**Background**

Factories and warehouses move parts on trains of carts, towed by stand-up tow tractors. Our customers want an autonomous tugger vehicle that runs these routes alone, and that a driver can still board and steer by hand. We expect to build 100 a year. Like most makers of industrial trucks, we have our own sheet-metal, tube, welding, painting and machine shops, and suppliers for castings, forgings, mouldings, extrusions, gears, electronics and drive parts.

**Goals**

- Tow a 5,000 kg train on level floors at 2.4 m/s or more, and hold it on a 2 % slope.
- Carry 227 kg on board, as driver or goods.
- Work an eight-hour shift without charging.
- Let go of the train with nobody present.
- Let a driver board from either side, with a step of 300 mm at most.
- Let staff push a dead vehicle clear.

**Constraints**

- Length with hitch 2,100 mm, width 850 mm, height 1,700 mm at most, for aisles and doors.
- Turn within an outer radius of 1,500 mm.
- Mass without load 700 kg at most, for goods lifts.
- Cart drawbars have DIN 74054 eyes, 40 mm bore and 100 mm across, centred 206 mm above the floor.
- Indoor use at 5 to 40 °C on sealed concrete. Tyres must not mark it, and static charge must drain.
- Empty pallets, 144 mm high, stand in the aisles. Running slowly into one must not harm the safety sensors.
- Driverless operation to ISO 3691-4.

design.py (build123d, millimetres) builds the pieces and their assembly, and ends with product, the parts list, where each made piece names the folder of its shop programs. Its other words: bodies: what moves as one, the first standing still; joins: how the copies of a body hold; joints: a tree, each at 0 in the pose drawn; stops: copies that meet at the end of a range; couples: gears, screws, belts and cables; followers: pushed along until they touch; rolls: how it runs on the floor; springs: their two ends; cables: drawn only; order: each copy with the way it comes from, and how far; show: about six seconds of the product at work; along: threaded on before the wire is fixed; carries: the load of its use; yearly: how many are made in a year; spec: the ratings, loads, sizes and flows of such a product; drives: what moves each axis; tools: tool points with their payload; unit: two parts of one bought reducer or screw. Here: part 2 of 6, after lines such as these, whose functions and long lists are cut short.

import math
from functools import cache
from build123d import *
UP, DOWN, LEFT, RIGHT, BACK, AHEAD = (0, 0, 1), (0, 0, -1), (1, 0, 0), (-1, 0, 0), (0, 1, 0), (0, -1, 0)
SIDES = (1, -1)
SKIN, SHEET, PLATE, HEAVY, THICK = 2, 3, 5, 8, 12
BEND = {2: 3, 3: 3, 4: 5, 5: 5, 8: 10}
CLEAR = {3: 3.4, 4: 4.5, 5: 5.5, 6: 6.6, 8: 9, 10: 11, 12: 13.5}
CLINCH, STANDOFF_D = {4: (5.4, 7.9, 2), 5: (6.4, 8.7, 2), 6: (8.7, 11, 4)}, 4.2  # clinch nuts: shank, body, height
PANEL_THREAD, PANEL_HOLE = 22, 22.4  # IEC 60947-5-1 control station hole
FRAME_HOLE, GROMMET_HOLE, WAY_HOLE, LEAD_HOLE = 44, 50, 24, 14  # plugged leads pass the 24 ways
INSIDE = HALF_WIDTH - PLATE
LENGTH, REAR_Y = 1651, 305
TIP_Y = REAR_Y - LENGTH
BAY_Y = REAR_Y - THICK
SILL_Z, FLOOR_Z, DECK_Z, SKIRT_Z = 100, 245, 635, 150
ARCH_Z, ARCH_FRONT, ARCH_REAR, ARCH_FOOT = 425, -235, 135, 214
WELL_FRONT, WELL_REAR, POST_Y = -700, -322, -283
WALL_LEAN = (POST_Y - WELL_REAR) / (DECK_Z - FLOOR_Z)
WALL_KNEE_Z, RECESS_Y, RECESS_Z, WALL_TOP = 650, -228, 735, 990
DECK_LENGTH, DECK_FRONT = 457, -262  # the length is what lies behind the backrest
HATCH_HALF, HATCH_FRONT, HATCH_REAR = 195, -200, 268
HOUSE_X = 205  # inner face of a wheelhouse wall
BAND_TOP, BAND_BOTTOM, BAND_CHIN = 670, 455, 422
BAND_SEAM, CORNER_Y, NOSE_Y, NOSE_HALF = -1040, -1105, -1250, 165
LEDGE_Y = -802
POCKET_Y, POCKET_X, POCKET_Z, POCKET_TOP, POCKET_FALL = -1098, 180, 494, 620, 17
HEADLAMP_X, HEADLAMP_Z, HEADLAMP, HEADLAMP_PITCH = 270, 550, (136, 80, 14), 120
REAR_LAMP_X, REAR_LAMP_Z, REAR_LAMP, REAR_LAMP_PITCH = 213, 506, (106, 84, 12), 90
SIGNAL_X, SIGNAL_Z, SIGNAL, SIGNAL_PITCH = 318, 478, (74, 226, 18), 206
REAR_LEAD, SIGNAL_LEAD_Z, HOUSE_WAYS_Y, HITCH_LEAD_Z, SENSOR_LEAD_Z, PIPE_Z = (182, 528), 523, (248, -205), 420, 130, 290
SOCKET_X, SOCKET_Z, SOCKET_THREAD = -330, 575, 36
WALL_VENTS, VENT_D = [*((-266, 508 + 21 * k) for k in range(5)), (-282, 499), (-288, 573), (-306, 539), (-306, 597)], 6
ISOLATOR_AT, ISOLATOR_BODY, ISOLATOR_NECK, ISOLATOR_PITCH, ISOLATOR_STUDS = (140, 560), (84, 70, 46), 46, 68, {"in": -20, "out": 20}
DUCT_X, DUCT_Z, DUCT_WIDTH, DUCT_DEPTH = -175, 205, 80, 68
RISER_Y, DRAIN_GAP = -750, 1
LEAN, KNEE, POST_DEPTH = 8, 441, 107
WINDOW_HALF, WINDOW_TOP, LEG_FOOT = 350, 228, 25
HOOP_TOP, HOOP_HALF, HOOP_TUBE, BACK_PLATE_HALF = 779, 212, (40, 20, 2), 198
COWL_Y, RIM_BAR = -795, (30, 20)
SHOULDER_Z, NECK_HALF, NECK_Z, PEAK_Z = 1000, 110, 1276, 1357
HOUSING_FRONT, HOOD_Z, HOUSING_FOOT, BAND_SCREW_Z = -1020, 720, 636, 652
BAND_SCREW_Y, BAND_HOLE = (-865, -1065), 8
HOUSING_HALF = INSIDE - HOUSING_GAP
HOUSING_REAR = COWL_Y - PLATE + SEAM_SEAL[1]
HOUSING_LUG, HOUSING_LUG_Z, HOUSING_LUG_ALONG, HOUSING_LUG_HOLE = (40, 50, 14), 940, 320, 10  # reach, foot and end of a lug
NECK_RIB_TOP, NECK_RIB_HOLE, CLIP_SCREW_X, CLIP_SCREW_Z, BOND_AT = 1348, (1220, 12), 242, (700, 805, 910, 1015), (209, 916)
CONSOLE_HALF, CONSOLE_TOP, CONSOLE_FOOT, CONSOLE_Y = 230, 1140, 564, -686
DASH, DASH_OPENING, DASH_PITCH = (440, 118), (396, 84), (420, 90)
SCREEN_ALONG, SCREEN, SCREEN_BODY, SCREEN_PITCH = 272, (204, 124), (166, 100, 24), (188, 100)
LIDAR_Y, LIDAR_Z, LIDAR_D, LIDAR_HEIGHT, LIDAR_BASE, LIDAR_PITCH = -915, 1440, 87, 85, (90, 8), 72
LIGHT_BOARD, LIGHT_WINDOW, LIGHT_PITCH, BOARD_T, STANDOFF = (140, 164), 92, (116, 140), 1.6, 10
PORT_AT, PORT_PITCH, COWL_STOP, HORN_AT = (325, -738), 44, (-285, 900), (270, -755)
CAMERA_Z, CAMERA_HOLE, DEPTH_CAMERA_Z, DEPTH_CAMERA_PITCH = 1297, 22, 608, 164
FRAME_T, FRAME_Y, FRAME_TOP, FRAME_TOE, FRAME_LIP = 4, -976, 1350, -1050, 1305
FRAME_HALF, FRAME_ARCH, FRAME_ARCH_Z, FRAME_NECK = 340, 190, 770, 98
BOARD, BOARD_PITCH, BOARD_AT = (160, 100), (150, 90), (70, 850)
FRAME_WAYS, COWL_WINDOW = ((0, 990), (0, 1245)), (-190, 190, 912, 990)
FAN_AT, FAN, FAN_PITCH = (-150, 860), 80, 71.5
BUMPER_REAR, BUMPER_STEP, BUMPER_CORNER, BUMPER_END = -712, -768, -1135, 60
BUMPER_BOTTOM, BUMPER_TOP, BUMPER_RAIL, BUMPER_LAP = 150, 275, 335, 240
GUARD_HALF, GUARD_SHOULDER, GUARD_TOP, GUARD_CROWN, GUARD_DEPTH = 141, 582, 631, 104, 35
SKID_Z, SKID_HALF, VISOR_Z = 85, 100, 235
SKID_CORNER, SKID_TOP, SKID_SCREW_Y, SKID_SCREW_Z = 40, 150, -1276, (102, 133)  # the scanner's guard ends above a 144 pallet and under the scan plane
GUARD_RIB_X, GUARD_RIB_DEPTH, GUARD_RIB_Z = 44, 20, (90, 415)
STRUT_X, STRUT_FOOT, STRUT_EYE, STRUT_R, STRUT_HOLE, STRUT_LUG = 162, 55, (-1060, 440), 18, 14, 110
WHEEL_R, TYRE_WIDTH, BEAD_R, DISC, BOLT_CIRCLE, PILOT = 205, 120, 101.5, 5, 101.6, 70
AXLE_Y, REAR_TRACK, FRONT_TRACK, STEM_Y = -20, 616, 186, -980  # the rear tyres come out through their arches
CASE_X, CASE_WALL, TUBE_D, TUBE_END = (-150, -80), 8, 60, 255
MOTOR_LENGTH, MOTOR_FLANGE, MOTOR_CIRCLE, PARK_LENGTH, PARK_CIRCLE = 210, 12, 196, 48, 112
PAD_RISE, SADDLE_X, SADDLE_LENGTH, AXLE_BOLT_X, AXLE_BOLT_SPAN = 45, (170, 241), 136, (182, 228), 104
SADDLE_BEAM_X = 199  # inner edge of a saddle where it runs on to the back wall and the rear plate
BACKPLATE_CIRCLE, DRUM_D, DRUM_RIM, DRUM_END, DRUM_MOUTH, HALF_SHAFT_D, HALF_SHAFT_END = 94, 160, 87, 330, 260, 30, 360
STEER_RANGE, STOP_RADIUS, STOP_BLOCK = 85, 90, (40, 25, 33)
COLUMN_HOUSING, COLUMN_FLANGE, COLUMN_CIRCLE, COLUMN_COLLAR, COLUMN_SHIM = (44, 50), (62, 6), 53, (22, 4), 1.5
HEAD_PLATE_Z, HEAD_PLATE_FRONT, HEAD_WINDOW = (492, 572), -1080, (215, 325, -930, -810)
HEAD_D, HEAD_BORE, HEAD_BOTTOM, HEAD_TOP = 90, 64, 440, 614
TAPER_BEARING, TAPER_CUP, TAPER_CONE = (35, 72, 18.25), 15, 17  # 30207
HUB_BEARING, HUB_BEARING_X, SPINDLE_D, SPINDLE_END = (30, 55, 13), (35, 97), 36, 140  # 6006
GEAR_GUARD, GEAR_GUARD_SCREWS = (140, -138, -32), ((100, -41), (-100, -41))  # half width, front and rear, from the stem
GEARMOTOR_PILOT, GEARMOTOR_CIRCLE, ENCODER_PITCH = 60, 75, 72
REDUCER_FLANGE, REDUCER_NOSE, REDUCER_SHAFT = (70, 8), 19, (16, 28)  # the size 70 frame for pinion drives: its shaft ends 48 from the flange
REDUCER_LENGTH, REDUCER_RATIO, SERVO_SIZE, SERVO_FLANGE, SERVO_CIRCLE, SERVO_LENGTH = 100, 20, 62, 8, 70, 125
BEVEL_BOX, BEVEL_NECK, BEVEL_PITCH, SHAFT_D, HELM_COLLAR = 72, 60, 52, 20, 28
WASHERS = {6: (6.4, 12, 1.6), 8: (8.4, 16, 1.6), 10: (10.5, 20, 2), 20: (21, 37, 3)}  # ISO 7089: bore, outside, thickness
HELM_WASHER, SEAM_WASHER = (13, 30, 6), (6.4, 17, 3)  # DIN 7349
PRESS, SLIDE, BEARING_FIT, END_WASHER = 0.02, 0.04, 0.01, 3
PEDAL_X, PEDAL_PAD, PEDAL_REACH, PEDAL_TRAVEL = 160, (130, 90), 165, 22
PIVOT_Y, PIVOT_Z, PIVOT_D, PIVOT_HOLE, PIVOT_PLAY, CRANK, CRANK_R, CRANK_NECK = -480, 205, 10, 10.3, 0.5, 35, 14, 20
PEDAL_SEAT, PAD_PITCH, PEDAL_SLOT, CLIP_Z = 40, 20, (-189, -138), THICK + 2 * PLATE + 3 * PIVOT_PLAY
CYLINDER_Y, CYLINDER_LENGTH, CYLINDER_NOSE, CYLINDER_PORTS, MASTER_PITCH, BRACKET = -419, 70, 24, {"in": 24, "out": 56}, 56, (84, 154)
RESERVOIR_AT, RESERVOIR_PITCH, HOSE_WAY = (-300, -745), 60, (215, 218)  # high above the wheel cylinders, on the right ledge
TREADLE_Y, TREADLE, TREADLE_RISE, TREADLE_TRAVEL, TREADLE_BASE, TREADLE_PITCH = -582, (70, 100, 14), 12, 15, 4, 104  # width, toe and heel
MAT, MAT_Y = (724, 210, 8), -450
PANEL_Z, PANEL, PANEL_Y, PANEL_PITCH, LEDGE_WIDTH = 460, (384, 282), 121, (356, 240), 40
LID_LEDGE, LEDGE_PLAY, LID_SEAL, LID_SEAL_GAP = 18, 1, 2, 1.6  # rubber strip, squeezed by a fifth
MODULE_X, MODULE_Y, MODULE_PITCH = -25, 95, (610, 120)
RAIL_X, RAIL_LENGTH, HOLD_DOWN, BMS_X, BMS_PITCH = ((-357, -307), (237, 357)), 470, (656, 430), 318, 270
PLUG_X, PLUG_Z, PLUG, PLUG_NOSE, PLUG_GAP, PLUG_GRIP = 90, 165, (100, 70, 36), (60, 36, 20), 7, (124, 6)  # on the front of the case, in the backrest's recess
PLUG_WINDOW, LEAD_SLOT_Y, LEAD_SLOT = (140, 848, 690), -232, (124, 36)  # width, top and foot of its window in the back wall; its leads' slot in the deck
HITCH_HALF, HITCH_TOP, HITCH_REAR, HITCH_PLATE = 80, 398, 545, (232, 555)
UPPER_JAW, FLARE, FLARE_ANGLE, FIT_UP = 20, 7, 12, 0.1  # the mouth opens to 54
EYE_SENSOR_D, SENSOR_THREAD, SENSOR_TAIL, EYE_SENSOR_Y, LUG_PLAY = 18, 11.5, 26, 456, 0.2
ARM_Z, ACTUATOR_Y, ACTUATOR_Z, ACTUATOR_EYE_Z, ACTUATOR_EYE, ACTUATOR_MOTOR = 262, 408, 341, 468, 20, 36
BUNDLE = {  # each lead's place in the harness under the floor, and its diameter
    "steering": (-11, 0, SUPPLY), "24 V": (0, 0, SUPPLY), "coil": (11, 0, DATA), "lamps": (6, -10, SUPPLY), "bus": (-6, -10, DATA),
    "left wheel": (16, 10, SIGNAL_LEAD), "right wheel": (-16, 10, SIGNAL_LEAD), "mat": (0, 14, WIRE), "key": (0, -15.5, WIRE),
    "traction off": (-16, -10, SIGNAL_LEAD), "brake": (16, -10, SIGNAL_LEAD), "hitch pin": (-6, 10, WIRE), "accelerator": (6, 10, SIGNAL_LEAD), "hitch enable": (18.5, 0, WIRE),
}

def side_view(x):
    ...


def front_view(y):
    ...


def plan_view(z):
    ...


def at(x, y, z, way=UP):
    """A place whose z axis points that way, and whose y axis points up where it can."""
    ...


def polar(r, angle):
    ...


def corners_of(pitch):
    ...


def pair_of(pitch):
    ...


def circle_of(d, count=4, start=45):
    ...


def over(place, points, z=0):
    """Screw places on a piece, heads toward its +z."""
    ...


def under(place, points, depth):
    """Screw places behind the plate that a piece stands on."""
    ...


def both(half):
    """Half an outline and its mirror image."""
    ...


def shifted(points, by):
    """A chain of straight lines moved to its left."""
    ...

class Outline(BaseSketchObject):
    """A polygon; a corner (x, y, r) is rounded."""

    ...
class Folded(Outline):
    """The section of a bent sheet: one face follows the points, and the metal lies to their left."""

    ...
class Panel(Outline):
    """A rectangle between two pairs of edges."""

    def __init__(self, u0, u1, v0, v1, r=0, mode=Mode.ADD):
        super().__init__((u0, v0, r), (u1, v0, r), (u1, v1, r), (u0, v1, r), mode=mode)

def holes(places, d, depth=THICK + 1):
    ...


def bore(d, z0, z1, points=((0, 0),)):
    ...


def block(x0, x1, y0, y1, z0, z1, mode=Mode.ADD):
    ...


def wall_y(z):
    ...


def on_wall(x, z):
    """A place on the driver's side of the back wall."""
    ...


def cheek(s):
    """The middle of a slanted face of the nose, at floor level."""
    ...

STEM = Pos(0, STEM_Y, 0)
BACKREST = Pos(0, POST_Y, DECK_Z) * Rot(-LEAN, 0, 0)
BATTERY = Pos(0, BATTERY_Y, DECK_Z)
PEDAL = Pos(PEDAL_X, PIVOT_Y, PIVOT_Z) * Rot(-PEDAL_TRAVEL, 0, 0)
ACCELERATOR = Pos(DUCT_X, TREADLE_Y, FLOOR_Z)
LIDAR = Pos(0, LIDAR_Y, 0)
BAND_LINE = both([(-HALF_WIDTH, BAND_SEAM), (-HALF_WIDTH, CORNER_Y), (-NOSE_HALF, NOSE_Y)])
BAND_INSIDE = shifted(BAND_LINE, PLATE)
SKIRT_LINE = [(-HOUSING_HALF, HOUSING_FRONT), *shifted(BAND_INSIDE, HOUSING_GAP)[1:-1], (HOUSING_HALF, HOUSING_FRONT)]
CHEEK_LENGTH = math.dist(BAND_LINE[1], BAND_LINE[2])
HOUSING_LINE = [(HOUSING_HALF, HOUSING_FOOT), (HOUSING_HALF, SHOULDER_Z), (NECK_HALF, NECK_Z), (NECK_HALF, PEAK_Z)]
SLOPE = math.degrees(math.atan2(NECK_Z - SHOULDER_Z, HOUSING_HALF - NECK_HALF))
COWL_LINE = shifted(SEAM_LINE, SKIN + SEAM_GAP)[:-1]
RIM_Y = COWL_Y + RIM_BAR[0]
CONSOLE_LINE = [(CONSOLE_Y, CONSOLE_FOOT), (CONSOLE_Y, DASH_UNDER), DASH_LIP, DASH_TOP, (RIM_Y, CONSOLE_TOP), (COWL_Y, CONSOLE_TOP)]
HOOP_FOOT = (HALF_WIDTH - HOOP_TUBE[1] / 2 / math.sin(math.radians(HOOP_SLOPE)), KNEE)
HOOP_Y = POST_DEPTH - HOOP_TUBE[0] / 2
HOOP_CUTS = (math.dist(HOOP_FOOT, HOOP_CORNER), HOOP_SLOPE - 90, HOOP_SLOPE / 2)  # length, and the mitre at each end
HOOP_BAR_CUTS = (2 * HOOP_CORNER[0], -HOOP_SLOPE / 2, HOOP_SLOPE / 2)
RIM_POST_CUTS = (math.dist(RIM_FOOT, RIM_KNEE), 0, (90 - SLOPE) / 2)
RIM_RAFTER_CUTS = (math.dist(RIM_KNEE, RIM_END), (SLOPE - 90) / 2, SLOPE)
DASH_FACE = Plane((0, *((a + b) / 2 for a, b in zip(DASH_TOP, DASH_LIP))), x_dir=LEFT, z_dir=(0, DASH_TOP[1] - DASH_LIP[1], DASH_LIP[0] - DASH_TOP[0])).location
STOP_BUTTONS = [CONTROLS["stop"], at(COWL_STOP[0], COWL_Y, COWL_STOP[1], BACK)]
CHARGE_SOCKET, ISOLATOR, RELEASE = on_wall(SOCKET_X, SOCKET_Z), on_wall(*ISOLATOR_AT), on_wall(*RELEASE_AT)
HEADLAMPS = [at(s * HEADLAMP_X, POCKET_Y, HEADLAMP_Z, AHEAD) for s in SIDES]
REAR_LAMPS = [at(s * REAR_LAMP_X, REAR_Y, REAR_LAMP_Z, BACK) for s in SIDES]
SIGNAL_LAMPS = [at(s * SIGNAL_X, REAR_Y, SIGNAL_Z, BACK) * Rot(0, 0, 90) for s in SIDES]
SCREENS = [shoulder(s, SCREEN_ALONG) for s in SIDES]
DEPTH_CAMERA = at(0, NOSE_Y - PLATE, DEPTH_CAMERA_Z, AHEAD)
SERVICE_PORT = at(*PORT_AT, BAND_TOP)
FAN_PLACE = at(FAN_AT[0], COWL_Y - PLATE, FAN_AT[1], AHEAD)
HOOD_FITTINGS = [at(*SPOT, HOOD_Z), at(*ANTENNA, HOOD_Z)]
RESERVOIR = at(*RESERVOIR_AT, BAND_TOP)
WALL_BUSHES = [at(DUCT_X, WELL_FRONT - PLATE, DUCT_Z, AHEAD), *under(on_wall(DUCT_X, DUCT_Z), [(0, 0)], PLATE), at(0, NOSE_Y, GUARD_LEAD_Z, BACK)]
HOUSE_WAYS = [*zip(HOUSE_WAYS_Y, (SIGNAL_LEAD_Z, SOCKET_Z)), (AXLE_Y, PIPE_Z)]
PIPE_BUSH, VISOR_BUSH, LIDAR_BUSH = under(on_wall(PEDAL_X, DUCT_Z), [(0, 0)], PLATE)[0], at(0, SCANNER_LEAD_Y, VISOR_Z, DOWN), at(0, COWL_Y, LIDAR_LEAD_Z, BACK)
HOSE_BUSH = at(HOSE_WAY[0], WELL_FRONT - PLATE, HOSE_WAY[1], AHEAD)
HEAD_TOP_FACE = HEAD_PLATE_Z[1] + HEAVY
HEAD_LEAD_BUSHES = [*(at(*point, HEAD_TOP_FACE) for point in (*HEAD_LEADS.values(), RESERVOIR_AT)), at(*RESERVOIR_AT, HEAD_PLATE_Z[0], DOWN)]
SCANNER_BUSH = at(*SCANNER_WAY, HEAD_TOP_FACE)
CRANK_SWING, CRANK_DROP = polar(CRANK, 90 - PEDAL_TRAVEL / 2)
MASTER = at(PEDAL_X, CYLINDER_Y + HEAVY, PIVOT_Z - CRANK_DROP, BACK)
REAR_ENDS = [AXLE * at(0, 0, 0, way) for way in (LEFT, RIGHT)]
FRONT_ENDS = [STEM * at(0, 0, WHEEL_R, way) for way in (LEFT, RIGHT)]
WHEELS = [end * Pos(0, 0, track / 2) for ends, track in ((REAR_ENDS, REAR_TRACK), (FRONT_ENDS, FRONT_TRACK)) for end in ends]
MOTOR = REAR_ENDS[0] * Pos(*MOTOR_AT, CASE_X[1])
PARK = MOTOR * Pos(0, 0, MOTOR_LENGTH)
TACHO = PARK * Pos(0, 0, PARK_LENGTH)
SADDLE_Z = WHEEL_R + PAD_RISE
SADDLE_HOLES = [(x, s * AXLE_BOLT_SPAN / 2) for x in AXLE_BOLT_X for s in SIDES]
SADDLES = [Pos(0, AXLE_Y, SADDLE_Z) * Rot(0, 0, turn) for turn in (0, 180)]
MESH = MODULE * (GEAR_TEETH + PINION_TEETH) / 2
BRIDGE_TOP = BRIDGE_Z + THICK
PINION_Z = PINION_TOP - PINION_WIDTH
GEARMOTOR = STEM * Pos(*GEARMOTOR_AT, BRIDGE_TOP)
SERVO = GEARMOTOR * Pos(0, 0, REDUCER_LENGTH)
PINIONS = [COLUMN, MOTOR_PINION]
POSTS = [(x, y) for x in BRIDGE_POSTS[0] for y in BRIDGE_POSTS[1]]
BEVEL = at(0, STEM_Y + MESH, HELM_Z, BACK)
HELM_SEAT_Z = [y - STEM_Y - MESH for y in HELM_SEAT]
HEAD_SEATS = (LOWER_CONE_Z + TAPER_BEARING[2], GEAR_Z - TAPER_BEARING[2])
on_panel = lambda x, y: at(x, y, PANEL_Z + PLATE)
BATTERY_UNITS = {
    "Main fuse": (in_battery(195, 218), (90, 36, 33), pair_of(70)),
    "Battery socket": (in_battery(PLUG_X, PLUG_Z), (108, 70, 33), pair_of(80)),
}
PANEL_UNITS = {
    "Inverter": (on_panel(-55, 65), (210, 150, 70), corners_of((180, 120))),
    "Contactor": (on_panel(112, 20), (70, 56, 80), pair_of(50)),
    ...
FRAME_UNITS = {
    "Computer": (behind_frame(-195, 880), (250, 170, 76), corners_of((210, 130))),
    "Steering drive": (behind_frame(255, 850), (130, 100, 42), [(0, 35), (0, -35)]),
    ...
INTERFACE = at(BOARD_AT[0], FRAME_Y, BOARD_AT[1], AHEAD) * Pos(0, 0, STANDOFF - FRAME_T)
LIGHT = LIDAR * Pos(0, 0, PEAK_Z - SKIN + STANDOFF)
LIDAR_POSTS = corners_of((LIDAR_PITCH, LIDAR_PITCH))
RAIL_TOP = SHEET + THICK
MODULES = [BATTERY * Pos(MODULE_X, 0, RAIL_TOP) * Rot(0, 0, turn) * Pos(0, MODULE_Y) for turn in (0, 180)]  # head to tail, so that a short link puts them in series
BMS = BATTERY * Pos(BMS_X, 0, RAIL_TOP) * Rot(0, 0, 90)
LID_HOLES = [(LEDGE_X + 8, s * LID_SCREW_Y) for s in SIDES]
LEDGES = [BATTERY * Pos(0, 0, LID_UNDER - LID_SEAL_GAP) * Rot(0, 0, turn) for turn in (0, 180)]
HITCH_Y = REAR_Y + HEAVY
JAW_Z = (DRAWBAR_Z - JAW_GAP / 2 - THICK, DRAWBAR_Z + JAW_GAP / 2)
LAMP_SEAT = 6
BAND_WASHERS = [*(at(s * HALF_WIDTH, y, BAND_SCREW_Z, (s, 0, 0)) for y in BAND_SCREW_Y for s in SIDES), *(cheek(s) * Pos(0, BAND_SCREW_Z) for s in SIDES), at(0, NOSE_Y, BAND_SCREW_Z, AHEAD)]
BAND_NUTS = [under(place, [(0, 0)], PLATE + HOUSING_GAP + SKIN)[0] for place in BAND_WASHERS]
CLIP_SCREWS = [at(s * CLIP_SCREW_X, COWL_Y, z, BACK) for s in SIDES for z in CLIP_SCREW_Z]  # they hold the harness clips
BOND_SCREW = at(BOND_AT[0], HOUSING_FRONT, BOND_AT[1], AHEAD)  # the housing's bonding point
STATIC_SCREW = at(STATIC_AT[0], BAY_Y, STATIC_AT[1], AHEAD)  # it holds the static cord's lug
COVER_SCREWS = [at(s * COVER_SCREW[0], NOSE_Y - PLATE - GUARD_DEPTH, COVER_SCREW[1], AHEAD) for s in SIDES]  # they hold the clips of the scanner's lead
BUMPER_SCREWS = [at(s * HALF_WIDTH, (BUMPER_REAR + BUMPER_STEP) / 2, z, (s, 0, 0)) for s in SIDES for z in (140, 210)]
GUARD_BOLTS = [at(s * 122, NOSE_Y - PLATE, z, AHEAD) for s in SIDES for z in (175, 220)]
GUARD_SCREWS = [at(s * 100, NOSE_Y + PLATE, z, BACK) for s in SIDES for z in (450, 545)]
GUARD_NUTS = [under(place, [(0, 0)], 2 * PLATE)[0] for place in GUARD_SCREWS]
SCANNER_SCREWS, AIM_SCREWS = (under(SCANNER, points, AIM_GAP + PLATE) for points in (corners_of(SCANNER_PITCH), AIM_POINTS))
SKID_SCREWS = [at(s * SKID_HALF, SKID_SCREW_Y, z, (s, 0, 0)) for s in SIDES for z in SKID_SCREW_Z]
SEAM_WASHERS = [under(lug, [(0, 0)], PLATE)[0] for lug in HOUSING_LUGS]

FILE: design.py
HEADLAMP_SCREWS = [p for lamp in HEADLAMPS for p in over(lamp, pair_of(HEADLAMP_PITCH), LAMP_SEAT)]
HEADLAMP_NUTS = [p for lamp in HEADLAMPS for p in under(lamp, pair_of(HEADLAMP_PITCH), SHEET)]
REAR_LAMP_SCREWS = [p for lamps, pitch in ((REAR_LAMPS, REAR_LAMP_PITCH), (SIGNAL_LAMPS, SIGNAL_PITCH)) for lamp in lamps for p in over(lamp, pair_of(pitch), LAMP_SEAT)]
DEPTH_CAMERA_SCREWS = over(DEPTH_CAMERA, pair_of(DEPTH_CAMERA_PITCH), LAMP_SEAT + 2)
PORT_SCREWS = over(SERVICE_PORT, pair_of(PORT_PITCH), LAMP_SEAT)
DASH_SCREWS = over(DASH_FACE, corners_of(DASH_PITCH), SHEET)
DASH_NUTS = under(DASH_FACE, corners_of(DASH_PITCH), SHEET)
SCREEN_SCREWS = [p for screen in SCREENS for p in over(screen, corners_of(SCREEN_PITCH), 4)]
SCREEN_NUTS = [p for screen in SCREENS for p in under(screen, corners_of(SCREEN_PITCH), SKIN)]
FAN_SCREWS = over(FAN_PLACE, corners_of((FAN_PITCH, FAN_PITCH)), 25)
FRAME_BOLTS = [at(s * x, FRAME_TOE + 24, HEAD_TOP_FACE + FRAME_T) for s in SIDES for x in (225, 305)]
FRAME_SCREWS = [at(s * 76, COWL_Y, FRAME_LIP + 15, BACK) for s in SIDES]
FRAME_NUTS = [under(place, [(0, 0)], PLATE + FRAME_T)[0] for place in FRAME_SCREWS]
FRAME_UNIT_SCREWS = [p for place, _, points in FRAME_UNITS.values() for p in under(place, points, FRAME_T)]
PANEL_UNIT_SCREWS = [p for place, _, points in PANEL_UNITS.values() for p in under(place, points, PLATE)]
BATTERY_UNIT_SCREWS = [p for place, _, points in BATTERY_UNITS.values() for p in under(place, points, SHEET)]
PANEL_SCREWS = over(on_panel(0, PANEL_Y), corners_of(PANEL_PITCH))
BOARD_HOLES = [*corners_of(BOARD_PITCH), *((0, s * BOARD_PITCH[1] / 2) for s in SIDES)]
BOARD_SCREWS = [*over(LIGHT, corners_of(LIGHT_PITCH), BOARD_T), *over(INTERFACE, BOARD_HOLES, BOARD_T)]
STANDOFFS = [place * Pos(0, 0, -BOARD_T - STANDOFF) for place in BOARD_SCREWS]
POST_SCREWS = under(LIDAR * Pos(0, 0, FRAME_TOP), LIDAR_POSTS, FRAME_T)
LIDAR_SCREWS = over(LIDAR, LIDAR_POSTS, LIDAR_Z + LIDAR_BASE[1])
HOOD_NUTS = [under(place, [(0, 0)], SKIN)[0] for place in HOOD_FITTINGS]
MASTER_SCREWS = under(MASTER, pair_of(MASTER_PITCH), HEAVY)
PAD_HOLES = [(0, s * PAD_PITCH / 2 - PEDAL_REACH) for s in SIDES]
PAD_SCREWS = over(PEDAL, PAD_HOLES, FLOOR_Z - PIVOT_Z + PLATE)
RESERVOIR_SCREWS = over(RESERVOIR, pair_of(RESERVOIR_PITCH), 4)
TREADLE_HOLES, TREADLE_LEAD = [(x, -60) for x, _ in pair_of(TREADLE_PITCH)], (BUNDLE["accelerator"][0], -45)
TREADLE_SCREWS = over(ACCELERATOR, TREADLE_HOLES, TREADLE_BASE)
ISOLATOR_SCREWS = over(ISOLATOR, pair_of(ISOLATOR_PITCH))
WHEEL_BOLTS = [p for wheel in WHEELS for p in over(wheel, circle_of(BOLT_CIRCLE), DISC / 2)]
AXLE_WASHERS = [*(end * Pos(0, 0, DRUM_END) for end in REAR_ENDS), *(end * Pos(0, 0, HUB_BEARING_X[1] + HUB_BEARING[2]) for end in FRONT_ENDS)]
AXLE_NUTS = [place * Pos(0, 0, WASHERS[20][2]) for place in AXLE_WASHERS]
BACKPLATE_SCREWS = [p for end in REAR_ENDS for p in over(end, circle_of(BACKPLATE_CIRCLE), TUBE_END + SHEET)]
MOTOR_SCREWS = over(MOTOR, circle_of(MOTOR_CIRCLE, start=30), MOTOR_FLANGE)
PARK_SCREWS = over(PARK, circle_of(PARK_CIRCLE, 3, 90), 10)
TACHO_SCREWS = over(TACHO, pair_of(ENCODER_PITCH), 2)
AXLE_BOLTS = [p for saddle in SADDLES for p in under(saddle, SADDLE_HOLES, THICK)]
BRIDGE_WASHERS, BRIDGE_BOLTS = over(STEM, POSTS, BRIDGE_TOP), over(STEM, POSTS, BRIDGE_TOP + WASHERS[8][2])
GEARMOTOR_SCREWS = over(GEARMOTOR, circle_of(GEARMOTOR_CIRCLE, start=0), REDUCER_FLANGE[1])
COLUMN_SCREWS = over(STEM * Pos(0, MESH), circle_of(COLUMN_CIRCLE), BRIDGE_TOP)
GEAR_GUARD_FIXINGS = over(STEM, GEAR_GUARD_SCREWS, BRIDGE_TOP + SKIN)
SERVO_SCREWS = over(SERVO, circle_of(SERVO_CIRCLE), SERVO_FLANGE)
ENCODER_SCREWS = over(STEM, pair_of(ENCODER_PITCH), BRIDGE_TOP + 2)
PINION_WASHERS = [place * at(0, 0, PINION_Z, DOWN) for place in PINIONS]
PINION_SCREWS = [place * Pos(0, 0, END_WASHER) for place in PINION_WASHERS]
BEVEL_SCREWS = over(BEVEL, corners_of((BEVEL_PITCH, BEVEL_PITCH)), BEVEL_BOX / 2 + PLATE)
HELM_WASHERS = [BEVEL * at(0, 0, -BEVEL_BOX / 2 - 2, DOWN), BEVEL * Pos(0, 0, HELM_SEAT_Z[1])]
HELM_NUTS = [place * Pos(0, 0, HELM_WASHER[2]) for place in HELM_WASHERS]
HITCH_BOLTS = [at(s * 98, HITCH_Y, z, BACK) for s in SIDES for z in (140, 370)]
HITCH_LID_SCREWS = [at(s * 45, HITCH_REAR, JAW_Z[1] + (UPPER_JAW + FLARE) / 2, BACK) for s in SIDES]
EYE_BOLT, EYE_NUT = (at(s * (ACTUATOR_EYE / 2 + LUG_PLAY + HEAVY), ACTUATOR_Y, ACTUATOR_EYE_Z, (s, 0, 0)) for s in SIDES)
MODULE_SCREWS = [*(p for module in MODULES for p in over(module, corners_of(MODULE_PITCH), 8)), *over(BMS, pair_of(BMS_PITCH), 8)]
BATTERY_BOLTS, DECK_NUTS = over(BATTERY, corners_of(HOLD_DOWN), RAIL_TOP), under(BATTERY, corners_of(HOLD_DOWN), PLATE)
LID_SCREWS = [p for ledge in LEDGES for p in over(ledge, LID_HOLES, LID_SEAL_GAP + SHEET)]


def seen_from(place, places):
    return [place.inverse() * p for p in places]


# ---------------------------------------------------------------- welded body
def make_side_plate():
    with BuildPart() as plate:
        with BuildSketch(side_view(0)):
            Outline((REAR_Y, DECK_Z), (POST_Y, DECK_Z), (WELL_REAR, FLOOR_Z), (WELL_FRONT + 8, FLOOR_Z), (WELL_FRONT, BAND_TOP, 4), (BAND_SEAM, BAND_TOP),
                    (BAND_SEAM, BAND_BOTTOM), (-857, BAND_BOTTOM, 10), (-797, BUMPER_LAP), (BUMPER_STEP, BUMPER_LAP), (BUMPER_STEP, SILL_Z, 4), (ARCH_FRONT, SILL_Z, 4),
                    (ARCH_FRONT, ARCH_Z, 10), (ARCH_REAR, ARCH_Z, 10), (ARCH_FOOT, SKIRT_Z, 4), (REAR_Y, SKIRT_Z))
        extrude(amount=PLATE)
        holes(seen_from(Pos(INSIDE, 0, 0), BAND_WASHERS[:1]), BAND_HOLE)
        holes(seen_from(Pos(INSIDE, 0, 0), BUMPER_SCREWS[:2]), CLEAR[8])
    return plate.part


def make_floor():
    with BuildPart() as floor:
        with BuildSketch(plan_view(FLOOR_Z - PLATE)):
            Panel(-INSIDE, INSIDE, WELL_FRONT, wall_y(FLOOR_Z - PLATE))
        extrude(amount=PLATE)
        with BuildSketch(plan_view(FLOOR_Z - PLATE)):
            with Locations((PEDAL_X, PIVOT_Y)):
                Panel(-THICK / 2 - 2, THICK / 2 + 2, *PEDAL_SLOT, 3)
        extrude(amount=PLATE, mode=Mode.SUBTRACT)
        holes(TREADLE_SCREWS, 6)
        holes([at(DUCT_X, MAT_Y, FLOOR_Z), ACCELERATOR * Pos(*TREADLE_LEAD)], LEAD_HOLE)
    return floor.part


def make_bulkhead():
    with BuildPart() as wall:
        with BuildSketch(side_view(0)):
            Folded([(WELL_FRONT, SILL_Z), (WELL_FRONT, BAND_TOP), (LEDGE_Y, BAND_TOP)], PLATE)
        extrude(amount=INSIDE, both=True)
        holes(WALL_BUSHES[:1], GROMMET_HOLE)
        holes([SERVICE_PORT], WAY_HOLE)
        holes([RESERVOIR, HOSE_BUSH], LEAD_HOLE)
        holes([*PORT_SCREWS, *RESERVOIR_SCREWS], 4)
    return wall.part


def make_back_wall():
    (width, top, low), knee = PLUG_WINDOW, Vector(wall_y(WALL_KNEE_Z), WALL_KNEE_Z)
    slope = (Vector(RECESS_Y, RECESS_Z) - knee).normalized()
    foot, across = knee + slope * ((low - WALL_KNEE_Z) / slope.Y), slope.cross(Vector(UP)) * 50
    with BuildPart() as wall:
        with BuildSketch(side_view(0)):
            Folded([(RECESS_Y, WALL_TOP), (RECESS_Y, RECESS_Z), (wall_y(WALL_KNEE_Z), WALL_KNEE_Z), (wall_y(SILL_Z), SILL_Z)], PLATE)
        extrude(amount=INSIDE, both=True)
        holes(WALL_BUSHES[1:2], GROMMET_HOLE)
        holes([PIPE_BUSH], WAY_HOLE)
        holes([CHARGE_SOCKET], SOCKET_THREAD + 0.5)
        holes([on_wall(*vent) for vent in WALL_VENTS], VENT_D)
        holes([ISOLATOR], ISOLATOR_NECK + 1)
        holes(ISOLATOR_SCREWS, CLEAR[6])
        holes([RELEASE], PANEL_HOLE)
        with BuildSketch(side_view(PLUG_X)):  # the battery plug's window
            Outline((RECESS_Y - 40, top), (RECESS_Y + 2 * PLATE, top), tuple(foot + across)[:2], tuple(foot - across)[:2])
        extrude(amount=width / 2, both=True, mode=Mode.SUBTRACT)
    return wall.part


def make_cable_duct():
    top = FLOOR_Z - PLATE
    with BuildPart() as duct:
        with BuildSketch(front_view(wall_y(top - DUCT_DEPTH))):
            Folded(both([(-DUCT_WIDTH / 2, top), (-DUCT_WIDTH / 2, top - DUCT_DEPTH)]), SHEET)
        extrude(amount=wall_y(top - DUCT_DEPTH) - WELL_FRONT)
    return duct.part


def make_wheelhouse_wall():
    behind, low, high = PLATE * math.hypot(1, WALL_LEAN), SADDLE_Z + THICK, DECK_Z - PLATE
    with BuildPart() as wall:
        with BuildSketch(side_view(0)):
            Outline((wall_y(low) + behind, low), (BAY_Y, low), (BAY_Y, high), (wall_y(high) + behind, high))
            with Locations(*HOUSE_WAYS):
                Circle(WAY_HOLE / 2, mode=Mode.SUBTRACT)
        extrude(amount=PLATE)
    return wall.part


def make_axle_saddle():
    """It runs under its wall from the back wall to the rear plate, and takes the axle's side forces to them as a beam."""
    (inner, outer), half = SADDLE_X, SADDLE_LENGTH / 2
    front, rear, taper = wall_y(SADDLE_Z + THICK) + PLATE * math.hypot(1, WALL_LEAN) - AXLE_Y, BAY_Y - AXLE_Y, SADDLE_BEAM_X - inner
    with BuildPart() as saddle:
        with BuildSketch():
            Outline((outer, front), (outer, rear), (SADDLE_BEAM_X, rear), (SADDLE_BEAM_X, half + taper, 40), (inner, half, 8), (inner, -half, 8), (SADDLE_BEAM_X, -half - taper, 40), (SADDLE_BEAM_X, front))
        extrude(amount=THICK / 2, both=True)
        bore(10, -THICK / 2, THICK / 2, SADDLE_HOLES)
    return saddle.part


def make_panel_ledge():
    with BuildPart() as ledge:
        with BuildSketch():
            Panel(HOUSE_X - LEDGE_WIDTH, HOUSE_X, -PANEL[1] / 2, PANEL[1] / 2, 2)
        extrude(amount=HEAVY)
        bore(6, 0, HEAVY, corners_of(PANEL_PITCH)[:2])
    return ledge.part


def make_rear_plate():
    with BuildPart() as plate:
        with BuildSketch(front_view(REAR_Y)):
            Outline(*both([(INSIDE, DECK_Z), (INSIDE, SKIRT_Z), (222, SILL_Z, 20)]))
            with Locations(*((s * x, z) for s in SIDES for x, z in (REAR_LEAD, (SIGNAL_X, SIGNAL_LEAD_Z))), (0, HITCH_LEAD_Z), (0, SENSOR_LEAD_Z)):
                Circle(LEAD_HOLE / 2, mode=Mode.SUBTRACT)
        extrude(amount=THICK)
        holes(HITCH_BOLTS, 12, 2 * THICK)
        holes(REAR_LAMP_SCREWS, 4, 2 * THICK)
        holes([STATIC_SCREW], 6, 2 * THICK)
    return plate.part


def make_deck():
    with BuildPart() as deck:
        with BuildSketch(plan_view(DECK_Z - PLATE)):
            Panel(-INSIDE, INSIDE, DECK_FRONT, BAY_Y)
            Panel(-HATCH_HALF, HATCH_HALF, HATCH_FRONT, HATCH_REAR, 10, Mode.SUBTRACT)
            with Locations((PLUG_X, LEAD_SLOT_Y)):
                SlotOverall(*LEAD_SLOT, mode=Mode.SUBTRACT)
        extrude(amount=PLATE)
        holes(DECK_NUTS, CLEAR[10])
    return deck.part


def band_y(x):
    """The inner side of the nose's slanted face."""
    (x0, y0), (x1, y1) = BAND_INSIDE[3:5]
    return y0 + (y1 - y0) * (x - x0) / (x1 - x0)


def head_plate(z, *front):
    with BuildPart() as plate:
        with BuildSketch(plan_view(z)):
            Outline(*both([*front, (INSIDE, BAND_SEAM + PLATE), (INSIDE, WELL_FRONT - PLATE)]))
        extrude(amount=HEAVY)
        holes([STEM * Pos(0, 0, z)], HEAD_D + 0.3)
        holes([at(DUCT_X, RISER_Y, z)], GROMMET_HOLE)
        holes([at(*RESERVOIR_AT, z)], LEAD_HOLE)
    return plate.part


def make_lower_head_plate():
    with BuildPart() as plate:
        add(head_plate(HEAD_PLATE_Z[0], (FRAME_HALF, HEAD_PLATE_FRONT)))
        for s in SIDES:
            with BuildSketch(plan_view(HEAD_PLATE_Z[0])):
                Panel(s * HEAD_WINDOW[0], s * HEAD_WINDOW[1], *HEAD_WINDOW[2:], 20)
            extrude(amount=HEAVY, mode=Mode.SUBTRACT)
        holes([at(*HORN_AT, HEAD_PLATE_Z[0])], 8)
    return plate.part


def make_upper_head_plate():
    """The floor of the electronics bay: it keeps fingers and wheel spray from the gears, and drains round its nose."""
    x, y, tip = POCKET_X - SHEET - DRAIN_GAP, POCKET_Y + SHEET + DRAIN_GAP, shifted(BAND_INSIDE, DRAIN_GAP)[3]
    with BuildPart() as plate:
        add(head_plate(HEAD_PLATE_Z[1], (*tip, BEND[PLATE]), (x, band_y(x) + DRAIN_GAP), (x, y, BEND[SHEET] + SHEET + DRAIN_GAP), (INSIDE - DRAIN_GAP, y)))
        holes(HEAD_LEAD_BUSHES[:3], LEAD_HOLE)
        holes([SCANNER_BUSH], WAY_HOLE)
        holes([*over(STEM, POSTS, HEAD_TOP_FACE), *FRAME_BOLTS], 8)
    return plate.part


def make_head_tube():
    seat, waist = (TAPER_BEARING[1] - PRESS) / 2, HEAD_BORE / 2
    low, high = HEAD_SEATS
    with BuildPart() as tube:
        with BuildSketch(Plane.XZ):
            Outline((seat + 1, HEAD_BOTTOM), (HEAD_D / 2 - 1, HEAD_BOTTOM), (HEAD_D / 2, HEAD_BOTTOM + 1), (HEAD_D / 2, HEAD_TOP - 1), (HEAD_D / 2 - 1, HEAD_TOP), (seat + 1, HEAD_TOP),
                    (seat, HEAD_TOP - 1), (seat, high), (waist, high), (waist, low), (seat, low), (seat, HEAD_BOTTOM + 1))
        revolve(axis=Axis.Z)
    return tube.part


def make_steering_stop():
    with BuildPart() as stop:
        Box(*STOP_BLOCK)
    return stop.part


def make_strut_lug():
    y, z = STRUT_EYE
    with BuildPart() as lug:
        with BuildSketch(side_view(0)):
            Outline((HEAD_PLATE_FRONT, HEAD_PLATE_Z[0]), (HEAD_PLATE_FRONT, z - STRUT_R, 12), (y + STRUT_R, z - STRUT_R, 12), (HEAD_PLATE_FRONT + STRUT_LUG, HEAD_PLATE_Z[0] - THICK), (HEAD_PLATE_FRONT + STRUT_LUG, HEAD_PLATE_Z[0]))
        extrude(amount=THICK)
        holes([at(0, y, z, RIGHT)], 10)
    return lug.part


def pocket_floor(y):
    return POCKET_Z - (POCKET_Y - y) * math.tan(math.radians(POCKET_FALL))


def make_nose_band():
    reach, clear = CHEEK_LENGTH / 2 - 24, CHEEK_LENGTH / 2 - 12
    with BuildPart() as band:
        with BuildSketch(plan_view(BAND_CHIN)):
            Folded(BAND_LINE, PLATE)
        extrude(amount=BAND_TOP - BAND_CHIN)
        for s in SIDES:
            sill = lambda u: pocket_floor((cheek(s) * Pos(s * u, 0, -PLATE)).position.Y)
            with BuildSketch(Plane(cheek(s))):
                Outline((s * reach, sill(reach), 3), (s * reach, 612, 3), (-s * reach, 598, 3), (-s * reach, sill(-reach), 3))
                Outline((-s * clear, BAND_CHIN), (s * clear, BAND_BOTTOM), (s * CHEEK_LENGTH, BAND_BOTTOM), (s * CHEEK_LENGTH, BAND_CHIN))
            extrude(amount=-60, mode=Mode.SUBTRACT)
        holes(BAND_WASHERS[2:], BAND_HOLE)
        holes(GUARD_SCREWS, CLEAR[6])
        holes([at(0, NOSE_Y, DEPTH_CAMERA_Z, AHEAD)], WAY_HOLE)
        holes(WALL_BUSHES[2:], GROMMET_HOLE + 8)
    return band.part


def make_left_lamp_pocket():
    root = POCKET_Z + BEND[SHEET] * math.tan(math.radians(45 - POCKET_FALL / 2))
    tip, inner, outer = band_y(POCKET_X), POCKET_X + BEND[SHEET] + 1, INSIDE - 22
    floor = Plane((0, POCKET_Y, POCKET_Z), x_dir=LEFT, z_dir=(0, -math.sin(math.radians(POCKET_FALL)), math.cos(math.radians(POCKET_FALL))))
    down = lambda x: (band_y(x) - POCKET_Y) / math.cos(math.radians(POCKET_FALL))
    with BuildPart() as pocket:
        with BuildSketch(plan_view(root)):
            Folded([(POCKET_X, POCKET_Y - 10), (POCKET_X, POCKET_Y), (INSIDE, POCKET_Y)], SHEET)
        extrude(amount=POCKET_TOP - root)
        with BuildSketch(side_view(POCKET_X - SHEET)):
            Outline((POCKET_Y - 10, POCKET_TOP), (tip, POCKET_TOP), (tip, pocket_floor(tip) - SHEET), (POCKET_Y - 10, pocket_floor(POCKET_Y - 10) - SHEET))
        extrude(amount=SHEET)
        with BuildSketch(side_view(inner)):
            Folded([(POCKET_Y, POCKET_Z + 10), (POCKET_Y, POCKET_Z), (POCKET_Y - 10, pocket_floor(POCKET_Y - 10))], SHEET)
        extrude(amount=outer - inner)
        with BuildSketch(floor):
            Outline((inner, -8), (outer, -8), (outer, down(outer)), (inner, down(inner)))
        extrude(amount=-SHEET)
        holes(HEADLAMP_NUTS[:2], CLINCH[4][0])
        holes(HEADLAMPS[:1], LEAD_HOLE)
    return pocket.part


def make_lamp_pocket_roof():
    x, y = POCKET_X - SHEET, POCKET_Y + SHEET
    with BuildPart() as roof:
        with BuildSketch():
            Outline((x, y, BEND[SHEET] + SHEET), (INSIDE, y), (*BAND_INSIDE[4], BEND[PLATE]), (x, band_y(x)))
        extrude(amount=SHEET / 2, both=True)
    return roof.part


def mirrored(piece):
    with BuildPart() as other:
        add(mirror(piece, Plane.YZ, mode=Mode.PRIVATE))
    return other.part


def make_right_lamp_pocket():
    return mirrored(make_left_lamp_pocket())


def make_backrest_post():
    top = [tuple((BACKREST * Pos(0, y, KNEE)).position)[1:] for y in (POST_DEPTH, 0)]
    with BuildPart() as post:
        with BuildSketch(side_view(0)):
            Outline((POST_Y, DECK_Z), (REAR_Y - DECK_LENGTH, DECK_Z), top[0], (*top[1], BEND[SHEET] + SHEET))
        extrude(amount=PLATE)
    return post.part


def make_back_panel():
    with BuildPart() as panel:
        with BuildSketch(side_view(0)):
            Folded([(POST_DEPTH, KNEE), (0, KNEE), (0, LEG_FOOT)], SHEET)
        extrude(amount=INSIDE, both=True)
        with BuildSketch(front_view(SHEET)):
            Panel(-WINDOW_HALF, WINDOW_HALF, 0, WINDOW_TOP, 4)
        extrude(amount=SHEET, mode=Mode.SUBTRACT)
        bore(6, KNEE - SHEET, KNEE, [(s * (HOOP_FOOT[0] - 3), HOOP_Y) for s in SIDES])  # vents of the hoop
    return panel.part


def sawn_bar(depth, width, wall, length, start, end):
    """A bar or tube along x with mitred ends."""
    a, b = (width / 2 * math.tan(math.radians(m)) for m in (start, end))
    with BuildPart() as bar:
        with BuildSketch(side_view(-width)):
            if wall:
                RectangleRounded(width, depth, 2 * wall)
                RectangleRounded(width - 2 * wall, depth - 2 * wall, wall, mode=Mode.SUBTRACT)
            else:
                Rectangle(width, depth)
        extrude(amount=length + 2 * width)
        with BuildSketch():
            Outline((-2 * a, -width), (length - 2 * b, -width), (length + 2 * b, width), (2 * a, width))
        extrude(amount=depth, both=True, mode=Mode.INTERSECT)
    return bar.part

def make_hoop_upright():
    return sawn_bar(*HOOP_TUBE, *HOOP_CUTS)


def make_hoop_bar():
    return sawn_bar(*HOOP_TUBE, *HOOP_BAR_CUTS)


def make_back_plate():
    top = HOOP_TOP - HOOP_TUBE[1]
    with BuildPart() as plate:
        with BuildSketch(front_view(HOOP_Y - HOOP_TUBE[0] / 2 + 2 * HOOP_TUBE[2] + SHEET)):
            Panel(-BACK_PLATE_HALF, BACK_PLATE_HALF, KNEE, top)
            with Locations((0, (KNEE + top) / 2)):
                Circle(5, mode=Mode.SUBTRACT)
        extrude(amount=SHEET)
    return plate.part


def make_cowl_wall():
    with BuildPart() as wall:
        with BuildSketch(front_view(COWL_Y)):
            Outline(*both([(*p, r) for p, r in zip(COWL_LINE, (0, 3, 6, 3))]))
            Panel(*COWL_WINDOW, 15, Mode.SUBTRACT)  # way for the dash wiring
        extrude(amount=PLATE)
        holes([FAN_PLACE], FAN - 6)
        holes(FAN_SCREWS, 4, 35)
        holes(STOP_BUTTONS[1:], PANEL_HOLE)
        holes([*BEVEL_SCREWS, *FRAME_SCREWS], CLEAR[6])
        holes([BEVEL], HELM_COLLAR + 4, BEVEL_BOX)
        holes([LIDAR_BUSH], WAY_HOLE)
        holes(CLIP_SCREWS, 5)
        holes(SEAM_WASHERS, HOUSING_LUG_HOLE)
    return wall.part


def make_neck_rib():
    with BuildPart() as rib:
        with BuildSketch(side_view(0)):
            Outline((COWL_Y, CONSOLE_TOP), (RIM_Y - BEND[SHEET] - SHEET, CONSOLE_TOP), (RIM_Y - BEND[SHEET] - SHEET, NECK_RIB_TOP, 12), (COWL_Y, NECK_RIB_TOP))
            with Locations((COWL_Y + NECK_RIB_HOLE[1], NECK_RIB_HOLE[0])):
                Circle(NECK_RIB_HOLE[1] / 2, mode=Mode.SUBTRACT)
        extrude(amount=PLATE)
    return rib.part


def make_rim_post():
    return sawn_bar(*RIM_BAR, 0, *RIM_POST_CUTS)


def make_rim_rafter():
    return sawn_bar(*RIM_BAR, 0, *RIM_RAFTER_CUTS)


def make_console_cheek():
    radii = (0, BEND[SHEET], BEND[SHEET] + SHEET, BEND[SHEET], BEND[SHEET] + SHEET, 0)
    with BuildPart() as plate:
        with BuildSketch(side_view(0)):
            Outline(*((*p, r) for p, r in zip(CONSOLE_LINE, radii)), (COWL_Y, BAND_TOP), (WELL_FRONT, BAND_TOP, BEND[PLATE] + PLATE), (WELL_FRONT, CONSOLE_FOOT))
        extrude(amount=SHEET)
    return plate.part


def make_console():
    with BuildPart() as console:
        with BuildSketch(side_view(0)):
            Folded(CONSOLE_LINE, SHEET)
        extrude(amount=CONSOLE_HALF - SHEET, both=True)
        with BuildSketch(Plane(DASH_FACE)):
            RectangleRounded(*DASH_OPENING, 6)
        extrude(amount=-SHEET, mode=Mode.SUBTRACT)
        holes(DASH_NUTS, CLINCH[5][0], 8)
    return console.part


def make_console_foot():
    with BuildPart() as foot:
        with BuildSketch(plan_view(CONSOLE_FOOT)):
            Panel(SHEET - CONSOLE_HALF, CONSOLE_HALF - SHEET, WELL_FRONT, CONSOLE_Y - SHEET)
        extrude(amount=PLATE)
    return foot.part


def make_pedal_lug():
    top, back = FLOOR_Z - PLATE - PIVOT_Z, CYLINDER_Y - PIVOT_Y
    with BuildPart() as lug:
        with BuildSketch(side_view(0)):
            Outline((-2 * CRANK_R, top), (-CRANK_R, -CRANK_R, 12), (back, -CRANK_R), (back, top))
            Circle(PIVOT_HOLE / 2, mode=Mode.SUBTRACT)
        extrude(amount=PLATE / 2, both=True)
    return lug.part


def make_cylinder_bracket():
    half, low, slot, axis = BRACKET[0] / 2, BRACKET[1], CYLINDER_NOSE + 1, PIVOT_Z - CRANK_DROP
    with BuildPart() as bracket:
        with BuildSketch(front_view(CYLINDER_Y + HEAVY)):
            Outline(*both([(half, FLOOR_Z - PLATE), (half, low, 8), (slot / 2, low, 3), (slot / 2, axis)]))
            with Locations((0, axis)):
                Circle(slot / 2, mode=Mode.SUBTRACT)
        extrude(amount=HEAVY)
        holes(seen_from(Pos(PEDAL_X, 0, 0), MASTER_SCREWS), CLEAR[6])
    return bracket.part


# ---------------------------------------------------------------- bumper and guard
def make_left_bumper():
    straight = BUMPER_CORNER + 20
    with BuildPart() as bumper:
        with BuildSketch(plan_view(BUMPER_BOTTOM)):
            Folded([(BUMPER_END, NOSE_Y), (NOSE_HALF + 15, NOSE_Y), (INSIDE, BUMPER_CORNER), (INSIDE, straight)], HEAVY)
        extrude(amount=BUMPER_TOP - BUMPER_BOTTOM)
        with BuildSketch(side_view(INSIDE - HEAVY)):
            Outline((BUMPER_REAR, SILL_Z + 10, 4), (BUMPER_STEP, SILL_Z + 10), (straight, BUMPER_BOTTOM), (straight, BUMPER_RAIL, 6), (-1015, BUMPER_RAIL), (-930, 316), (-800, BUMPER_LAP), (BUMPER_REAR, BUMPER_LAP, 4))
            Outline((-880, 255, 4), (-990, 262, 4), (-940, 296, 4), mode=Mode.SUBTRACT)
            Panel(straight + 22, -1030, BUMPER_TOP + 8, BUMPER_RAIL - 14, 4, Mode.SUBTRACT)
        extrude(amount=HEAVY)
        holes(BUMPER_SCREWS[:2], 8, 15)
        holes(GUARD_BOLTS[:2], 8, 15)
    return bumper.part


def make_right_bumper():
    return mirrored(make_left_bumper())


def make_bumper_strut():  # it takes a knock on the bumper's face to the lower head plate
    face, (dy, dz), (y, z) = NOSE_Y + HEAVY, polar(STRUT_R, -45), STRUT_EYE
    with BuildPart() as strut:
        with BuildSketch(side_view(0)):
            Outline((face, BUMPER_TOP), (face, BUMPER_TOP - STRUT_FOOT), (y + dy, z + dz), (y - dy, z - dz))
            with Locations(STRUT_EYE):
                Circle(STRUT_R)
                Circle(STRUT_HOLE / 2, mode=Mode.SUBTRACT)
        extrude(amount=HEAVY)
    return strut.part


def make_guard_plate():
    with BuildPart() as guard:
        with BuildSketch(front_view(NOSE_Y)):
            Outline(*both([(GUARD_CROWN, GUARD_TOP, 6), (GUARD_HALF, GUARD_SHOULDER), (GUARD_HALF, BUMPER_BOTTOM, 6), (SKID_HALF, SKID_Z + 35)]))
        extrude(amount=PLATE)
        with BuildSketch(side_view(0)):
            Folded([(TIP_Y, SKID_Z - PLATE), (NOSE_Y, SKID_Z - PLATE), (NOSE_Y, SKID_Z + 35)], PLATE)
        extrude(amount=SKID_HALF, both=True)
        with BuildSketch(plan_view(SKID_Z - PLATE)):
            for s in SIDES:
                Outline((s * SKID_HALF, TIP_Y + SKID_CORNER), (s * SKID_HALF, TIP_Y), (s * (SKID_HALF - SKID_CORNER), TIP_Y))
        extrude(amount=PLATE, mode=Mode.SUBTRACT)
        holes(GUARD_BOLTS, CLEAR[8])
        holes(GUARD_NUTS, CLINCH[6][0])
        holes(SCANNER_SCREWS, CLEAR[5])
        holes(AIM_SCREWS, 6)
        holes(DEPTH_CAMERA_SCREWS, 4)
        holes([DEPTH_CAMERA], 18)
        holes(WALL_BUSHES[2:], GROMMET_HOLE)
    return guard.part


def make_guard_rib():
    low, high = GUARD_RIB_Z
    with BuildPart() as rib:
        with BuildSketch(side_view(0)):
            Outline((NOSE_Y, low), (NOSE_Y + GUARD_RIB_DEPTH, low, 10), (NOSE_Y + GUARD_RIB_DEPTH, high, 10), (NOSE_Y, high))
        extrude(amount=HEAVY)
    return rib.part


def make_lip_gusset():
    back, front, relief = NOSE_Y - PLATE, TIP_Y + SKID_CORNER + PLATE, BEND[PLATE] + 1
    with BuildPart() as gusset:
        with BuildSketch(side_view(0)):
            Outline((back, SKID_TOP), (front, SKID_TOP, 4), (front, SKID_Z), (back - relief, SKID_Z), (back, SKID_Z + relief))
        extrude(amount=HEAVY)
        holes([at(0, SKID_SCREW_Y, z, RIGHT) for z in SKID_SCREW_Z], 8)
    return gusset.part


def make_scanner_guard():
    """A wall round the scanner's foot: it meets a pallet first, and bears on the guard plate."""
    back, relief = NOSE_Y - PLATE, BEND[PLATE] + 1
    with BuildPart() as guard:
        with BuildSketch(plan_view(SKID_Z)):
            Folded(both([(-SKID_HALF, back), (-SKID_HALF, TIP_Y + SKID_CORNER), (SKID_CORNER - SKID_HALF, TIP_Y)]), PLATE)
        extrude(amount=SKID_TOP - SKID_Z)
        with BuildSketch(side_view(0)):
            Outline((back, SKID_Z), (back, SKID_Z + relief), (back - relief, SKID_Z))
        extrude(amount=SKID_HALF, both=True, mode=Mode.SUBTRACT)
        holes(SKID_SCREWS, CLEAR[8])
    return guard.part


def make_guard_cover():
    back, corner = NOSE_Y - PLATE, BEND[SHEET] + SHEET
    with BuildPart() as cover:
        with BuildSketch(plan_view(VISOR_Z + PLATE)):
            Folded(both([(-GUARD_HALF, back), (-GUARD_HALF, back - GUARD_DEPTH)]), SHEET)
        extrude(amount=GUARD_SHOULDER - corner - VISOR_Z - PLATE)
        with BuildSketch(side_view(0)):
            Folded([(back, GUARD_SHOULDER), (back - GUARD_DEPTH, GUARD_SHOULDER), (back - GUARD_DEPTH, GUARD_SHOULDER - 20)], SHEET)
        extrude(amount=GUARD_HALF - corner - 1, both=True)
        holes(COVER_SCREWS, CLINCH[5][0])
    return cover.part


def make_scanner_visor():
    with BuildPart() as visor:
        with BuildSketch(plan_view(VISOR_Z)):
            Outline(*both([(SKID_HALF, NOSE_Y - PLATE), (SKID_HALF, TIP_Y + SKID_CORNER, 6), (SKID_HALF - SKID_CORNER, TIP_Y, 6)]))
        extrude(amount=PLATE)
        holes([VISOR_BUSH], WAY_HOLE)
    return visor.part


# ---------------------------------------------------------------- housing, light and sensor frame
def make_left_housing_side():
    step = (HOUSING_HALF - polar(208, SLOPE)[0], SHOULDER_Z + polar(208, SLOPE)[1])
    with BuildPart() as side:
        with BuildSketch(front_view(HOUSING_REAR)):
            Folded(HOUSING_LINE, SKIN)
        extrude(amount=HOUSING_REAR - HOUSING_FRONT)
        with BuildSketch(front_view(RIM_Y)):
            Folded([*HOUSING_LINE[:2], step], SKIN)
        extrude(amount=RIM_Y - HOUSING_REAR)
        block(HOUSING_HALF - SKIN, HOUSING_HALF, LEDGE_Y - 3, RIM_Y, HOUSING_FOOT, BAND_TOP, Mode.SUBTRACT)
        with BuildSketch(Plane(SCREENS[0])):
            RectangleRounded(SCREEN_BODY[0] + 2, SCREEN_BODY[1] + 2, 3)
        extrude(amount=-SKIN, mode=Mode.SUBTRACT)
        holes(SCREEN_NUTS[:4], CLINCH[4][0])
        holes(BAND_NUTS[:1], CLINCH[6][0])
    return side.part


def make_right_housing_side():
    return mirrored(make_left_housing_side())


def make_housing_front():
    inner, hood = shifted(HOUSING_LINE, SKIN), shifted(SKIRT_LINE, SKIN)
    low, high, lip = HOOD_Z + 10, PEAK_Z - 10, HOUSING_FRONT - 10
    with BuildPart() as front:
        with BuildSketch(front_view(HOUSING_FRONT + SKIN)):
            Outline(*both([(inner[0][0], low), (*inner[1], BEND[SKIN]), (*inner[2], BEND[SKIN] + SKIN), (inner[3][0], high)]))
        extrude(amount=SKIN)
        with BuildSketch(side_view(0)):
            Folded([(HOUSING_REAR, PEAK_Z), (HOUSING_FRONT, PEAK_Z), (HOUSING_FRONT, high)], SKIN)
        extrude(amount=NECK_HALF - SKIN, both=True)
        with BuildSketch(side_view(0)):
            Folded([(HOUSING_FRONT, low), (HOUSING_FRONT, HOOD_Z), (lip, HOOD_Z)], SKIN)
        extrude(amount=HOUSING_HALF - SKIN, both=True)
        with BuildSketch(plan_view(HOOD_Z - SKIN)):
            Outline(*both([(hood[0][0], lip), (*hood[1], BEND[SKIN]), (*hood[2], BEND[SKIN])]))
        extrude(amount=SKIN)
        with BuildSketch(plan_view(PEAK_Z - SKIN)):
            with Locations((0, LIDAR_Y)):
                RectangleRounded(LIGHT_WINDOW, LIGHT_WINDOW, 8)
        extrude(amount=SKIN, mode=Mode.SUBTRACT)
        holes(STANDOFFS[:4], STANDOFF_D)
        holes(HOOD_FITTINGS, CLEAR[12])
        holes([BOND_SCREW], CLINCH[5][0])
        holes([at(0, HOUSING_FRONT, CAMERA_Z, AHEAD)], CAMERA_HOLE)
    return front.part


def make_hood_skirt():
    with BuildPart() as skirt:
        with BuildSketch(plan_view(HOUSING_FOOT)):
            Folded(SKIRT_LINE, SKIN)
        extrude(amount=HOOD_Z - HOUSING_FOOT)
        holes(BAND_NUTS[2:], CLINCH[6][0])
    return skirt.part
